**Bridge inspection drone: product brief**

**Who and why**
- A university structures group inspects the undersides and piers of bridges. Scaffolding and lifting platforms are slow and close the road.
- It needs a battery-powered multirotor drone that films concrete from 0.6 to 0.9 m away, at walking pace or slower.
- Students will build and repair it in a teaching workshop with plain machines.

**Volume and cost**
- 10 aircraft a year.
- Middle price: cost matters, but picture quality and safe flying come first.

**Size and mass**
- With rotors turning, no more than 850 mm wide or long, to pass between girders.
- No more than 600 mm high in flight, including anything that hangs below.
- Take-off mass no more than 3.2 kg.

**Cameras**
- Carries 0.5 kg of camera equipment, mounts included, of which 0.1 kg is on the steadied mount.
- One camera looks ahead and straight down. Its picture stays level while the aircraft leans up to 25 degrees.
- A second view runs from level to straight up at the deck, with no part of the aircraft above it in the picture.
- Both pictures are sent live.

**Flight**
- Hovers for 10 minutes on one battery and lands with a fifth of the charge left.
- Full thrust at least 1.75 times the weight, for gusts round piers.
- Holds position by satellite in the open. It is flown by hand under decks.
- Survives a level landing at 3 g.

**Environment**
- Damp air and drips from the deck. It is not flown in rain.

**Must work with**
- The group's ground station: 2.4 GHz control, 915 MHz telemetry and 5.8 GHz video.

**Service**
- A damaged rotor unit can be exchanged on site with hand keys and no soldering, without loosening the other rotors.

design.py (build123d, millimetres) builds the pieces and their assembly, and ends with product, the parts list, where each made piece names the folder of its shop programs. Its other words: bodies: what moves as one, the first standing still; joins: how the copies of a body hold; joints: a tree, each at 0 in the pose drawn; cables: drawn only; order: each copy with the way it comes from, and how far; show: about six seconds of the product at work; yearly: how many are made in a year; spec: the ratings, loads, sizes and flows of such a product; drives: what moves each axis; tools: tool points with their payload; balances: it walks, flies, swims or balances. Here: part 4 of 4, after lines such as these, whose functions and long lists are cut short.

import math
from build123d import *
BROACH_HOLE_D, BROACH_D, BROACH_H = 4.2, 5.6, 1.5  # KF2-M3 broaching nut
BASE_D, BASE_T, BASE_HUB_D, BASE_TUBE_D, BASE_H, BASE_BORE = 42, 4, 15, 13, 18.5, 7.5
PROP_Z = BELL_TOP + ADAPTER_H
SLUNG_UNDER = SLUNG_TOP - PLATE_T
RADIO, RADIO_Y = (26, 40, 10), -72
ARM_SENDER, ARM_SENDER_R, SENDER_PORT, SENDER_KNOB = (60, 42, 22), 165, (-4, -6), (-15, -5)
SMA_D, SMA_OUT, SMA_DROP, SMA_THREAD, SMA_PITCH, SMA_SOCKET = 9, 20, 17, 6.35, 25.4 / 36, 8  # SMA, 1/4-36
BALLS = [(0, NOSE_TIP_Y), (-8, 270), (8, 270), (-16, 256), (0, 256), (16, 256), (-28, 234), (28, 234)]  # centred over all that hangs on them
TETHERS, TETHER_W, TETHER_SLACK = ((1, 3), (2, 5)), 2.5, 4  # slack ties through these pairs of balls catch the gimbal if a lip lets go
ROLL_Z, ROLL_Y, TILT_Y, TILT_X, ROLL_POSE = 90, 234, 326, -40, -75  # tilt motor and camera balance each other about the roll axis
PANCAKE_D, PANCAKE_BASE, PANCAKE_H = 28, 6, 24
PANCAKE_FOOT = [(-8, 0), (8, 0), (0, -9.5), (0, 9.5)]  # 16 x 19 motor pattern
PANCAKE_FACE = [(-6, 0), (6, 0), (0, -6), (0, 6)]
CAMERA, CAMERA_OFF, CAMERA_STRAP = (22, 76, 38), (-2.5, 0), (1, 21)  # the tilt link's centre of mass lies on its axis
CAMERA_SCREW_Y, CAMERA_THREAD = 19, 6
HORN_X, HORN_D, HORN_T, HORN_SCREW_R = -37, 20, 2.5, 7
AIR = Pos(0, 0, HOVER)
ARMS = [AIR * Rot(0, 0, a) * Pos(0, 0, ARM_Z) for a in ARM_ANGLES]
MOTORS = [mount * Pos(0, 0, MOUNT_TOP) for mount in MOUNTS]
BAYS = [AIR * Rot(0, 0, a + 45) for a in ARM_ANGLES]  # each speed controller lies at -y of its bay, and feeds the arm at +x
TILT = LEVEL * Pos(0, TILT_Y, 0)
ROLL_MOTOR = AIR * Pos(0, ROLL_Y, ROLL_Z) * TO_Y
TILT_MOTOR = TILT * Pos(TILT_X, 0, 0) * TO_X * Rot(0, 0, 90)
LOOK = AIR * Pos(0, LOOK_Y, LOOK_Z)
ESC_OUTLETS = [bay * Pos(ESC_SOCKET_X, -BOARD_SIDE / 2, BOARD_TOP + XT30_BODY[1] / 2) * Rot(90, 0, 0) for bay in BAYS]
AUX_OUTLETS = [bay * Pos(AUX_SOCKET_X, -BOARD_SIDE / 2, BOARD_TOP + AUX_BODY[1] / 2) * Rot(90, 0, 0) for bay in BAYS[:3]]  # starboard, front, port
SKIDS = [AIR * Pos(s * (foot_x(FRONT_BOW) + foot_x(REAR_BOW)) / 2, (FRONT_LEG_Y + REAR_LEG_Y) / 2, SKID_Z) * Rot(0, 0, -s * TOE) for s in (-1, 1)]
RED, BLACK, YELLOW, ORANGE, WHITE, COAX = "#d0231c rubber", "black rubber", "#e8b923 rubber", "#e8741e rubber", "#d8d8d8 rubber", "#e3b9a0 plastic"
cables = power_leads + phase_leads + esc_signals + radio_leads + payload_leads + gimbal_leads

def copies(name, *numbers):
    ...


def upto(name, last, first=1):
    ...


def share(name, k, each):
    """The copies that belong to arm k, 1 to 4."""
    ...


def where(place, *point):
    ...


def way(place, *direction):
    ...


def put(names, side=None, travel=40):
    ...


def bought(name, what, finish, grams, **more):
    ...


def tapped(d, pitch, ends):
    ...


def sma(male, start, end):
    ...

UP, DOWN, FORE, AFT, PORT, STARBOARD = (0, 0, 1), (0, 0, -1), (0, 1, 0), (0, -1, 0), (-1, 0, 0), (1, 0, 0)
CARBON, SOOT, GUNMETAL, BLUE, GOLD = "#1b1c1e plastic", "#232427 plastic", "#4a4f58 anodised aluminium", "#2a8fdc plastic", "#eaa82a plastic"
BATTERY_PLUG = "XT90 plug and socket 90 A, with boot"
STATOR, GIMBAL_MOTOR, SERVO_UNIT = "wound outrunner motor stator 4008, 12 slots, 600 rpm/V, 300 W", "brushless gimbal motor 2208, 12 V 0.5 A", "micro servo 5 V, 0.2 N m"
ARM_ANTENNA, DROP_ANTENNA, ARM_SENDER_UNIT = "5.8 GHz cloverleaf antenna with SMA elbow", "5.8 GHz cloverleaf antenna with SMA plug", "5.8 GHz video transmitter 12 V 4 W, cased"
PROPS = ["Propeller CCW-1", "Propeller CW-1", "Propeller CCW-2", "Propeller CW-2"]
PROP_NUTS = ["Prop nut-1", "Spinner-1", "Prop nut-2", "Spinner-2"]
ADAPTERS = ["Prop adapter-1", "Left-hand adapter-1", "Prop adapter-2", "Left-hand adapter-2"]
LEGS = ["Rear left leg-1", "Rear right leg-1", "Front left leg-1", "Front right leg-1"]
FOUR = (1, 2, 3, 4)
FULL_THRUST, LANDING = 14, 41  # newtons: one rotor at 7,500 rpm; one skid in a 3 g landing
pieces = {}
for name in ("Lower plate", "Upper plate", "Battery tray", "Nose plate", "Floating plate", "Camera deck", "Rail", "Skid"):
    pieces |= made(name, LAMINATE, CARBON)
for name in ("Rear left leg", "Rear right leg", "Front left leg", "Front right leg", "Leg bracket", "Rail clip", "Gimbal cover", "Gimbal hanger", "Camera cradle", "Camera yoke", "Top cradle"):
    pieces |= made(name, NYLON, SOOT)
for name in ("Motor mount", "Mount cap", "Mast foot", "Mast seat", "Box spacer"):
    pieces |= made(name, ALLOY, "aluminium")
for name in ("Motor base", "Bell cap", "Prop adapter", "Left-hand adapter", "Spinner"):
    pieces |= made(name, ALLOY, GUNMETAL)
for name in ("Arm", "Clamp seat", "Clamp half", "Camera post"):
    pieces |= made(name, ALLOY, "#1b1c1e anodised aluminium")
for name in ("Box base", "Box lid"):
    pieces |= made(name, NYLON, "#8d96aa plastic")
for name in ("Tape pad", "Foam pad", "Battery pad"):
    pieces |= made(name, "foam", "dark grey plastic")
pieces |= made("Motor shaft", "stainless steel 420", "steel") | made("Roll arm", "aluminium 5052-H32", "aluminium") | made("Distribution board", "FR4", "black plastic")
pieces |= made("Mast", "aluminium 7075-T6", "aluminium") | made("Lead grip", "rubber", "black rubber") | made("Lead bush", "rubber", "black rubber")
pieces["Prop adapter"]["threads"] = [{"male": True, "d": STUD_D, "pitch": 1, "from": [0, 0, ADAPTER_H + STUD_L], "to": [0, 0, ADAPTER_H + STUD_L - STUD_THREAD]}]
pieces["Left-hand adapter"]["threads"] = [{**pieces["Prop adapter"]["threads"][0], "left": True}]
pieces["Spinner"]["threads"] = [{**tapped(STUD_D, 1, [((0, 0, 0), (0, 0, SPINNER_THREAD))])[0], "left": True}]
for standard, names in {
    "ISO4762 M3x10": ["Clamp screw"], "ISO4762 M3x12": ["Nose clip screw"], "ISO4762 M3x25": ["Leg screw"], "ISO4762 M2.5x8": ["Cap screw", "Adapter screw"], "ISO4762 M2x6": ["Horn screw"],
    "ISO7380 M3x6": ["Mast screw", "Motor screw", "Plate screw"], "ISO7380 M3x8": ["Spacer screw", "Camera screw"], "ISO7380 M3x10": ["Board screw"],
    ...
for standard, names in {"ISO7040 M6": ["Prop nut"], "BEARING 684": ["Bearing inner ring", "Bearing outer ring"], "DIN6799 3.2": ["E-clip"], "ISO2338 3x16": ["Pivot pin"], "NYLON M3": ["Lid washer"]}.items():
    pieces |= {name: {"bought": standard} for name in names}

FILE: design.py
for piece in (
    bought("Shim", "brass shim washer 4 x 5.6 x 0.3", "brass", 0.03, material="brass C260"),
    bought("Wave washer", "crest-to-crest wave spring washer 4.3 x 5.3 x 0.12, five turns of 2.5 waves, 1.8 high free and 3 N at 1.0 fitted", "steel", 0.04, material="stainless spring steel 301", flexible=True),
    bought("Root pin", "ISO 8752 spring pin 2.5 x 6", "blackened steel", 0.15, material="spring steel"), bought("Mount pin", "ISO 8752 spring pin 2.5 x 30", "blackened steel", 0.7, material="spring steel"),
    bought("Stator core", STATOR, "#55595e paint", 30), bought("Stator winding", STATOR, "copper", 20),
    bought("Magnet ring", "outrunner motor rotor ring 4008 with 14 magnets N42SH", "#4a4f58 paint", 27, material="mild steel S235"),
    bought("Propeller CCW", "carbon propeller 13 x 4.4 inch, anticlockwise", CARBON, 15), bought("Propeller CW", "carbon propeller 13 x 4.4 inch, clockwise", CARBON, 15),
    bought("Board spacer", "nylon spacer 3.2 x 6 x 4", "white plastic", 0.1, material="PA6"),
    bought("Speed controller", "brushless speed controller 30 A 14.8 V, sleeved", SOOT, 25),
    bought("Battery", "lithium polymer battery 4S 14.8 V 6000 mAh 25C with balance lead", "#d5d8dc plastic", 600),
    bought("Battery sleeve", "neoprene battery sleeve", "black rubber", 14, material="rubber CR"),
    bought("Wide strap", "hook and loop strap 20 mm", "#2c2e30 rubber", 4, material="fabric"), bought("Narrow strap", "hook and loop strap 10 mm", "#d8324a rubber", 2, material="fabric"),
    bought("Camera strap", "hook and loop strap 21 mm", "#45484c rubber", 2, material="fabric"), bought("Top camera strap", "hook and loop strap 12 mm", "#2c2e30 rubber", 1, material="fabric"),
    bought("Hook and loop patch", "self-adhesive hook and loop tape", "#2c2e30 rubber", 0.5, material="fabric"),
    bought("Battery monitor", "4S cell monitor with low-voltage and temperature alarm, sleeved", "#3b4fae plastic", 14), bought("Buzzer", "buzzer 12 V", SOOT, 4),
    bought("Main fuse", "MIDI fuse 80 A 32 V, sleeved", SOOT, 8), bought("Pack thermistor", "NTC thermistor 10 k, self-adhesive", SOOT, 0.3),
    bought("Well grommet", "rubber grommet for a 34 mm hole", "black rubber", 2.5, material="rubber EPDM"), bought("Arm grommet", "rubber bush for a 14.4 mm bore", "black rubber", 0.5, material="rubber EPDM"),
    bought("Window edging", "rubber edging strip for 2 mm plate", "black rubber", 0.7, material="rubber EPDM"),
    *[bought(name, "knurled broaching nut KF2-M3 for laminate", "steel", 0.3, threads=tapped(3, 0.5, [((0, 0, -BROACH_H), (0, 0, BROACH_H))])) for name in ("Board nut", "Bracket nut", "Nose clip nut")],
    *[bought(name, "cable tie 3 x 100", SOOT, 0.2, material="PA6", flexible=True) for name in ("Mast tie", "Coax tie", "Loom tie", "Post tie", "Boss tie")],
    bought("Marker tie", "cable tie 3 x 100", "#d9d2b0 plastic", 0.2, material="PA6", flexible=True), bought("Tether", "cable tie 2.5 x 150", SOOT, 0.3, material="PA6", flexible=True),
    bought("Battery plug", BATTERY_PLUG, GOLD, 14), bought("Plug boot", BATTERY_PLUG, "black rubber", 1),
    bought("Bullet connector", "6 mm bullet connector 120 A in heat-shrink sleeve", YELLOW, 6), bought("Balance plug", "JST XH 5-pin plug and socket", "white plastic", 1),
    bought("Controller plug", "XT30 plug, 20 A steady and 40 A peak", GOLD, 1), bought("Motor plug", "MR30 three-pole plug, 20 A steady and 40 A peak", GOLD, 1.5),
    bought("Payload plug", "JST PH 2-pin plug 2 A", "white plastic", 0.1), bought("Logic plug", "JST PH 4-pin plug 2 A", "white plastic", 0.2),
    bought("Controller socket", "XT30PW-F board socket, 20 A steady and 40 A peak", GOLD, 1.5),
    bought("Payload socket", "JST PH 2-pin side-entry board socket", "white plastic", 0.1), bought("Logic socket", "JST PH 4-pin top-entry board socket", "white plastic", 0.2),
    bought("Signal plug", "keyed signal plug 1 A", SOOT, 0.1), bought("Supply plug", "keyed supply plug 3 A", SOOT, 0.1),
    bought("Flight controller", "flight controller 5 V 2 W with gyroscopes, accelerometers and barometer, cased", "#b3261e plastic", 33),
    bought("GPS disc", "GPS receiver and compass 5 V, cased", "#34343a plastic", 30),
    bought("Telemetry radio", "915 MHz telemetry radio 5 V 0.5 W, cased", SOOT, 14, threads=sma(True, (0, -RADIO[1] / 2 - SMA_SOCKET, 0), (0, -RADIO[1] / 2, 0))),
    bought("Whip antenna", "915 MHz whip antenna with SMA plug", "#3c3d44 plastic", 11, threads=sma(False, (0, 0, 0), (0, -SMA_SOCKET, 0))),
    bought("Receiver", "2.4 GHz 8-channel receiver 5 V, cased", SOOT, 13), bought("Belly transmitter", "5.8 GHz video transmitter 12 V 2 W, sleeved", SOOT, 18),
    bought("Drop plug", DROP_ANTENNA, "brass", 5), bought("Drop stem", DROP_ANTENNA, SOOT, 6), bought("Drop cloverleaf", DROP_ANTENNA, BLUE, 2),
    bought("Arm transmitter", ARM_SENDER_UNIT, "#35333a paint", 55, threads=sma(True, (ARM_SENDER[0] / 2 + SMA_SOCKET, *SENDER_PORT), (ARM_SENDER[0] / 2, *SENDER_PORT))),
    bought("Channel knob", ARM_SENDER_UNIT, "#6fae2e plastic", 1),
    bought("Antenna elbow", ARM_ANTENNA, "brass", 7, threads=sma(False, (2, 0, 0), (SMA_SOCKET, 0, 0))), bought("Antenna stem", ARM_ANTENNA, "#3c4350 plastic", 5), bought("Arm cloverleaf", ARM_ANTENNA, BLUE, 2),
    bought("Transmitter strap", "hook and loop strap 10 x 200", "#2c2e30 rubber", 2, material="fabric", flexible=True), bought("Lamp strap", "hook and loop strap 10 x 120", "#2c2e30 rubber", 1.2, material="fabric", flexible=True),
    bought("Lead strap", "hook and loop strap 10 x 100", "#2c2e30 rubber", 1, material="fabric", flexible=True),
    bought("Tail lamp", "LED orientation lamp 12 V 1 W, sleeved", SOOT, 8),
    bought("Gimbal controller", "two-axis brushless gimbal controller 12 V, sleeved", SOOT, 14), bought("Gimbal sensor", "gyroscope and accelerometer board, sleeved", SOOT, 2),
    bought("Damper ball", "gimbal damper ball 14 mm", "black rubber", 1.3, material="silicone"), bought("Loom plug", "keyed 12-pin plug and socket", BLUE, 3),
    bought("Gimbal stator", GIMBAL_MOTOR, "aluminium", 22, threads=tapped(2.5, 0.45, [((x, y, 0), (x, y, 5)) for x, y in PANCAKE_FOOT])),
    bought("Gimbal bell", GIMBAL_MOTOR, "#3a3b40 paint", 16, threads=tapped(2.5, 0.45, [((x, y, PANCAKE_H), (x, y, PANCAKE_H - 5)) for x, y in PANCAKE_FACE])),
    bought("Main camera", "HD video camera 12 V, cased", "#3f8fe0 plastic", 58, threads=tapped(3, 0.5, [[(x - CAMERA[0] / 2, CAMERA_SCREW_Y - CAMERA_OFF[0], 0) for x in (0, CAMERA_THREAD)]])),
    bought("Top camera", "HD action camera 59 x 41 x 30 with its own battery, field at most 100 degrees corner to corner", SOOT, 74),
    bought("Servo case", SERVO_UNIT, "#59616e plastic", 13),
    bought("Servo horn", SERVO_UNIT, "aluminium", 2, threads=tapped(2, 0.4, [((HORN_X, s * HORN_SCREW_R, 0), (HORN_X - HORN_T, s * HORN_SCREW_R, 0)) for s in (-1, 1)])),
):
    pieces |= piece

# Screws that go into metal without a locknut are set with medium threadlocker
# The gimbal's hanger and cover float on their rubber balls, and the belly antenna swings on its lead; both count as frame
bodies = {"frame": ["Lower plate-1"]}
joins, joints, drives, arm_steps = [], [], [], []
for k, motor, arm_place, bay in zip(FOUR, MOTORS, ARMS, BAYS):
    outer, inner = share("Bearing outer ring", k, 2), share("Bearing inner ring", k, 2)
    bodies[f"rotor {k}"] = [f"{name}-{k}" for name in ("Bell cap", "Magnet ring", "Motor shaft", "Wave washer", "Shim", "E-clip")] + [f"E-clip-{k + 4}"] + inner + share("Adapter screw", k, 3) + [ADAPTERS[k - 1], PROPS[k - 1], PROP_NUTS[k - 1]]
    joins += [[ring, f"Motor base-{k}", "press"] for ring in outer]
    joins += [[f"Stator core-{k}", f"Motor base-{k}", "glue"], [f"Magnet ring-{k}", f"Bell cap-{k}", "glue"], [f"Motor shaft-{k}", f"Bell cap-{k}", "press"]]
    joins += [[f"E-clip-{n}", f"Motor shaft-{k}", "snap"] for n in (k, k + 4)] + [[f"{name}-{k}", f"Arm-{k}", "press"] for name in ("Arm grommet", "Lead bush")]
    joins += [[f"Root pin-{k}", f"Clamp seat-{2 * k - 1}", "press"], [f"Mount pin-{k}", f"Motor mount-{k}", "press"], [f"Motor plug-{k}", f"Speed controller-{k}", "press"]]
    joins += [[half, f"Arm-{k}", "clamp"] for half in (f"Motor mount-{k}", f"Mount cap-{k}", *share("Clamp seat", k, 2), *share("Clamp half", k, 2))]
    joints.append({"name": f"rotor {k}", "type": "hinge", "on": "frame", "moves": f"rotor {k}", "at": where(motor, 0, 0, BASE_H / 2), "axis": [0, 0, 1]})
    drives.append({"joint": f"rotor {k}", "by": [f"Stator core-{k}", f"Magnet ring-{k}"], "rated": 0.2, "peak": 0.3, "speed": 45000})
    inward = way(arm_place, -1, 0, 0)
    arm_steps += [
        {"group": f"shaft {k}", "steps": [put(f"Motor shaft-{k}"), put(f"E-clip-{k + 4}", inward)]},  # this clip is the stop when it is pressed in
        {"group": f"bell {k}", "steps": [put(f"Bell cap-{k}"), put(f"@shaft {k}", UP), put(f"Magnet ring-{k}", DOWN), put(ADAPTERS[k - 1], UP), put(share("Adapter screw", k, 3), UP)]},
        {"group": f"arm {k}", "steps": [
            put(f"Motor base-{k}"), put([outer[0], inner[0]], DOWN), put([outer[1], inner[1]], UP), put([f"Stator core-{k}", f"Stator winding-{k}"], UP), put(f"Wave washer-{k}", UP), put(f"@bell {k}", UP),
            put(f"Shim-{k}", DOWN), put(f"E-clip-{k}", inward), put(f"Motor mount-{k}", DOWN), put(share("Motor screw", k, 4), DOWN),
            {"group": f"tube {k}", "steps": [put(f"Arm-{k}"), put(f"Lead bush-{k}", way(arm_place, 1, 0, 0)), put(f"Arm grommet-{k}", inward)]},
            put(f"@tube {k}", UP), put(f"Mount pin-{k}", way(arm_place, 0, -1, 0)), put(f"Mount cap-{k}", UP), put(share("Cap screw", k, 4), UP)]},
        put(f"@arm {k}", UP), put(share("Clamp half", k, 2), UP), put(share("Clamp screw", k, 4), UP), put(f"Motor plug-{k}", way(bay, 0, 1, 0), 8),
    ]

bodies["roll link"] = ["Gimbal bell-1", "Roll arm-1", "Loom tie-1", "Gimbal stator-2", *upto("Gimbal screw", 8)]
bodies["tilt link"] = ["Gimbal bell-2", "Camera cradle-1", "Main camera-1", "Camera screw-1", "Camera washer-1", "Camera strap-1", "Gimbal sensor-1", *upto("Gimbal screw", 12, 9)]
bodies["upper camera"] = ["Servo horn-1", "Top cradle-1", "Top camera-1", "Top camera strap-1", "Pivot pin-1", *upto("Horn screw", 2)]

joints += [
    {"name": "roll", "type": "hinge", "on": "frame", "moves": "roll link", "at": where(ROLL_MOTOR, 0, 0, PANCAKE_H / 2), "axis": [0, 1, 0], "range": [-ROLL_POSE - 80, -ROLL_POSE + 80]},
    {"name": "tilt", "type": "hinge", "on": "roll link", "moves": "tilt link", "at": where(TILT_MOTOR, 0, 0, PANCAKE_H / 2), "axis": way(TILT, 1, 0, 0), "range": [-115, 65]},
    {"name": "look up", "type": "hinge", "on": "frame", "moves": "upper camera", "at": where(LOOK, HORN_X, 0, 0), "axis": [1, 0, 0], "range": [0, 90]},
]
drives += [
    {"joint": "roll", "by": ["Gimbal stator-1", "Gimbal bell-1"], "rated": 0.03, "peak": 0.06, "speed": 400},
    {"joint": "tilt", "by": ["Gimbal stator-2", "Gimbal bell-2"], "rated": 0.03, "peak": 0.06, "speed": 400},
    {"joint": "look up", "by": ["Servo case-1", "Servo horn-1"], "rated": 0.07, "peak": 0.2, "speed": 400},
]

TAPED = [("Lower plate-1", f"Speed controller-{k}") for k in FOUR] + [
    ("Battery sleeve-1", "Battery monitor-1"), ("Mast seat-1", "GPS disc-1"), ("Upper plate-1", "Telemetry radio-1"),
    ("Lower plate-1", "Receiver-1"), ("Gimbal cover-1", "Belly transmitter-1"), ("Gimbal cover-1", "Gimbal controller-1"), ("Lower plate-1", "Main fuse-1")]
joins += [[f"Tape pad-{n}", side, "glue"] for n, pair in enumerate(TAPED, 1) for side in pair]
joins += [[a, b, "glue"] for a, b in (
    ("Battery pad-1", "Battery tray-1"), ("Foam pad-1", "Box base-1"), ("Foam pad-1", "Flight controller-1"), ("Hook and loop patch-1", "Box lid-1"), ("Buzzer-1", "Wide strap-1"),
    ("Mast seat-1", "Mast-1"), ("Loom plug-1", "Gimbal hanger-1"), ("Gimbal sensor-1", "Camera cradle-1"), ("Pack thermistor-1", "Battery-1"), ("Lead grip-1", "Leg bracket-1"))]
joins += [[name, f"Skid-{n % 2 + 1}", "glue"] for n, name in enumerate(LEGS)]
joins += [[f"Leg bracket-{n}", f"Rail-{m}", "clamp"] for n in (1, 2) for m in (1, 2)] + [[f"Rail clip-{n + 1}", f"Rail-{n // 2 % 2 + 1}", "clamp"] for n in range(8)]
joins += [[ball_copy, plate, "snap"] for ball_copy in upto("Damper ball", 8) for plate in ("Nose plate-1", "Floating plate-1")]
joins += [[f"Tether-{k}", f"Damper ball-{n + 1}", "tie"] for k, pair in enumerate(TETHERS, 1) for n in pair]
joins += [[strap, held, "tie"] for straps, helds in (
    (["Wide strap-1", "Narrow strap-1"], ["Battery tray-1", "Battery sleeve-1"]), (upto("Transmitter strap", 2), ["Arm-3", "Arm transmitter-1"]), (upto("Lamp strap", 2), ["Arm-4", "Tail lamp-1"]),
    (["Camera strap-1"], ["Camera cradle-1", "Main camera-1"]), (["Top camera strap-1"], ["Top cradle-1", "Top camera-1"]),
    (upto("Mast tie", 2), ["Mast-1"]), (["Coax tie-1"], ["Rear left leg-1"]), (["Loom tie-1"], ["Roll arm-1"]), (["Lead strap-1"], ["Arm-3"]), (["Marker tie-1"], ["Arm-2"]),
    (upto("Post tie", 2), ["Camera post-2"]), (upto("Post tie", 4, 3), ["Camera post-4"]), (["Boss tie-1"], ["Camera yoke-1"])) for strap in straps for held in helds]
joins += [[name, "Distribution board-1", "press"] for name in upto("Board nut", 4)] + [[name, "Lower plate-1", "press"] for name in upto("Bracket nut", 4)]
joins += [[name, "Nose plate-1", "press"] for name in upto("Nose clip nut", 4)]
BOARD_SOCKETS = upto("Controller socket", 4) + upto("Payload socket", 3) + ["Logic socket-1"]
joins += [[socket, "Distribution board-1", "solder"] for socket in BOARD_SOCKETS] + [[socket.replace("socket", "plug"), socket, "press"] for socket in BOARD_SOCKETS]
PILOT_PLUGS, CONTROLLER_PLUGS = upto("Signal plug", 9) + ["Supply plug-1"], ["Signal plug-10", "Supply plug-2"]
joins += [[plug, unit, "press"] for plugs, unit in ((PILOT_PLUGS, "Flight controller-1"), (CONTROLLER_PLUGS, "Gimbal controller-1"), (["Signal plug-11"], "Arm transmitter-1")) for plug in plugs]
joins += [["Well grommet-1", "Lower plate-1", "snap"], *[[name, "Upper plate-1", "snap"] for name in upto("Window edging", 2)], ["Pivot pin-1", "Top cradle-1", "glue"]]
joins += [["Battery sleeve-1", "Battery-1", "press"]]  # it is stretched over the pack; it and the rubber bushes are drawn as they sit


def tied(*names):
    return {"put": list(names), "in_place": "tied"}


def leg_steps(pair, outside, inside):
    """Bolts the rear (0) or front (1) legs to their bracket."""
    heads, nuts = share("Leg washer", pair + 1, 4), share("Leg washer", pair + 3, 4)
    return [put(LEGS[2 * pair:2 * pair + 2], outside), put(heads, outside), put(share("Leg screw", pair + 1, 4), outside), put(nuts, inside, 10), put(share("Leg nut", pair + 1, 4), inside, 10)]


TILT_IN, TILT_OUT = way(TILT, 1, 0, 0), way(TILT, -1, 0, 0)
# Only the battery's two leads are soldered to the board, before it goes in; straps are closed by their own hook and loop
order = [
    put("Lower plate-1"), put(upto("Bracket nut", 4), UP), put("Well grommet-1", UP),
    put(upto("Clamp seat", 8), UP), put(upto("Plate screw", 16), DOWN), put(upto("Root pin", 4), UP), put(upto("Board spacer", 4), UP),
    {"group": "board", "steps": [put("Distribution board-1"), put(upto("Board nut", 4), UP), put(BOARD_SOCKETS, UP)]}, put("@board", UP), put(upto("Board screw", 4), DOWN),
    *[put(f"Controller plug-{k}", way(outlet, 0, 0, 1), 10) for k, outlet in enumerate(ESC_OUTLETS, 1)], put(upto("Tape pad", 4), UP), put(upto("Speed controller", 4), UP),
    *[put(f"Payload plug-{k}", way(outlet, 0, 0, 1), 10) for k, outlet in enumerate(AUX_OUTLETS, 1)], put("Logic plug-1", UP),
    *arm_steps,
    {"group": "upper deck", "steps": [
        put("Upper plate-1"), put(upto("Window edging", 2), UP), put(upto("Box spacer", 4) + upto("Camera post", 4) + ["Mast foot-1"], UP), put(upto("Spacer screw", 8) + upto("Mast screw", 2), DOWN),
        put("Tape pad-7", DOWN), put("Telemetry radio-1", DOWN)]},
    put("@upper deck", UP), put(upto("Plate screw", 32, 17), UP),
    put(copies("Tape pad", 8, 11), DOWN), put(["Receiver-1", "Main fuse-1"], DOWN),
    {"group": "landing gear", "steps": [  # every slit is open until its screw goes in
        put("Leg bracket-1"), put("Lead grip-1", AFT), *leg_steps(0, AFT, FORE), put(upto("Rail", 2), AFT, 360),
        {"group": "front legs", "steps": [put("Leg bracket-2"), *leg_steps(1, FORE, AFT)]}, put("@front legs", FORE, 140),
        *[put(f"Skid-{n}", way(place, 0, -1, 0), 350) for n, place in enumerate(SKIDS, 1)],
        put(copies("Rail clip", 2, 4), AFT, 100), put(copies("Rail clip", 1, 3), AFT, 100), put(upto("Clip nut", 4), UP)]},
    put("@landing gear", DOWN), put(upto("Bracket washer", 4), DOWN), put(upto("Bracket screw", 4), DOWN),
    put("Battery tray-1", DOWN), put(upto("Clip screw", 4), DOWN), put("Battery pad-1", DOWN),
    {"group": "gimbal", "steps": [
        put("Gimbal cover-1"), *[{"put": [name], "path": [[0, 0, 3], [-aside, 43, 0], [0, 0, 50]]} for name, aside in (("Tape pad-9", 0), ("Belly transmitter-1", 10), ("Tape pad-10", 0), ("Gimbal controller-1", 0))],
        {"group": "floating plate", "steps": [put("Floating plate-1"), put(upto("Damper ball", 8), UP)]},  # the tethers are threaded through the balls now, and closed over the nose plate
        put("@floating plate", UP), put(upto("Cover screw", 4), UP), put("Gimbal hanger-1", DOWN), put(upto("Hanger screw", 4), UP),
        {"group": "gimbal links", "steps": [
            put("Roll arm-1"), put(["Gimbal stator-1", "Gimbal bell-1"], AFT), put(upto("Gimbal screw", 4), FORE), put(["Gimbal stator-2", "Gimbal bell-2"], TILT_IN), put(upto("Gimbal screw", 8, 5), TILT_OUT),
            put("Camera cradle-1", TILT_IN), put(upto("Gimbal screw", 12, 9), TILT_IN), put("Gimbal sensor-1", TILT_OUT, 10),
            put("Main camera-1", TILT_IN), put("Camera washer-1", TILT_OUT), put("Camera screw-1", TILT_OUT), tied("Camera strap-1")]},
        put("@gimbal links", FORE), put(upto("Roll motor screw", 4), AFT), put("Loom plug-1", AFT), tied("Loom tie-1"),
        {"group": "nose plate", "steps": [put("Nose plate-1"), put(upto("Nose clip nut", 4), DOWN)]}, put("@nose plate", UP), tied(*upto("Tether", 2))]},
    put(copies("Rail clip", 5, 7), FORE, 100), put(copies("Rail clip", 6, 8), FORE, 100), put("@gimbal", DOWN), put(upto("Nose clip screw", 4), UP), put(CONTROLLER_PLUGS, AFT, 10),
    put("Box base-1", UP), put(upto("Spacer screw", 12, 9), UP), put("Foam pad-1", UP), put("Flight controller-1", UP), put(PILOT_PLUGS, AFT, 10),
    put("Box lid-1", UP, 70), put(upto("Lid washer", 4), UP), put(upto("Lid screw", 4), UP), put("Hook and loop patch-1", AFT),
    put("Mast-1", UP), put("Set screw-1", STARBOARD), put("Mast seat-1", UP), put("Tape pad-6", UP), put("GPS disc-1", UP), tied(*upto("Mast tie", 2)),
    {"group": "upper mount", "steps": [
        put("Camera yoke-1"), put("Camera deck-1", DOWN), put(upto("Yoke screw", 4), DOWN),
        {"group": "top cradle", "steps": [put("Top cradle-1"), put(["Servo case-1", "Servo horn-1"], PORT), put(upto("Horn screw", 2), STARBOARD, 20)]},
        put("@top cradle", UP, 60), put(upto("Servo screw", 2), PORT), put("Pivot pin-1", STARBOARD), put("Top camera-1", FORE), tied("Top camera strap-1")]},
    put("@upper mount", UP), put(upto("Spacer screw", 16, 13), UP),
    put(["Arm transmitter-1", "Channel knob-1"], DOWN), tied(*upto("Transmitter strap", 2)), put(["Antenna elbow-1", "Antenna stem-1", "Arm cloverleaf-1"], way(ARMS[2], 1, 0, 0)),
    put("Signal plug-11", way(ARMS[2], -1, 0, 0), 10), tied("Lead strap-1", "Marker tie-1", "Boss tie-1", *upto("Post tie", 4)),
    put("Tail lamp-1", DOWN), tied(*upto("Lamp strap", 2)), put(["Drop plug-1", "Drop stem-1", "Drop cloverleaf-1"], DOWN, 20), tied("Coax tie-1"),
    {"group": "pack", "steps": [put("Battery-1"), put("Battery sleeve-1", PORT, 140), put("Tape pad-5", DOWN), put("Battery monitor-1", DOWN), put("Pack thermistor-1", PORT)]},
    put("@pack", DOWN, 60), tied("Wide strap-1", "Narrow strap-1"), put("Buzzer-1", DOWN), put(["Battery plug-1", "Plug boot-1"], AFT), put(["Bullet connector-1", "Balance plug-1"], AFT), put("Whip antenna-1", AFT),
    put(PROPS, UP), put(PROP_NUTS, UP),
]


def flight(turns, seconds, **moves):
    return {"move": {**{f"rotor {k}": 360 * turns * (1 if k % 2 else -1) for k in FOUR}, **moves}, "seconds": seconds, "steady": True}


product = {
    "name": "Bridge inspection quadcopter",
    "yearly": 10,
    "pieces": pieces,
    "bodies": bodies,
    "joins": joins,
    "joints": joints,
    "drives": drives,
    "tools": [
        {"on": "Nose plate-1", "at": where(AIR, 0, sum(y for _, y in BALLS) / len(BALLS), SLUNG_UNDER), "payload_kg": 0.5},
        {"on": "Camera cradle-1", "at": where(TILT, 0, 0, 0), "payload_kg": 0.1},
    ],
    "balances": True,  # it hovers, clear of the floor; on landing the belly antenna lies down on its lead and the skids carry it
    "cables": cables,
    "order": order,
    "show": [flight(4, 1.5, roll=-ROLL_POSE), flight(8, 1.5, tilt=60, **{"look up": 90}), flight(12, 1.5, roll=-ROLL_POSE + 40, tilt=-60, **{"look up": 30}), flight(16, 1.5, roll=0, tilt=0, **{"look up": 0})],
    "spec": {
        "grams": 2500,
        "volts": 14.8, "watts": 340,  # in hover
        "loads": [  # the other rotors and the other skid bear the same
            {"on": ADAPTERS[0], "newtons": FULL_THRUST, "way": list(UP), "at": where(MOTORS[0], 0, 0, PROP_Z)},
            {"on": "Skid-1", "newtons": LANDING, "way": list(UP), "at": where(SKIDS[0], 0, 0, 0)},
        ],
    },
}
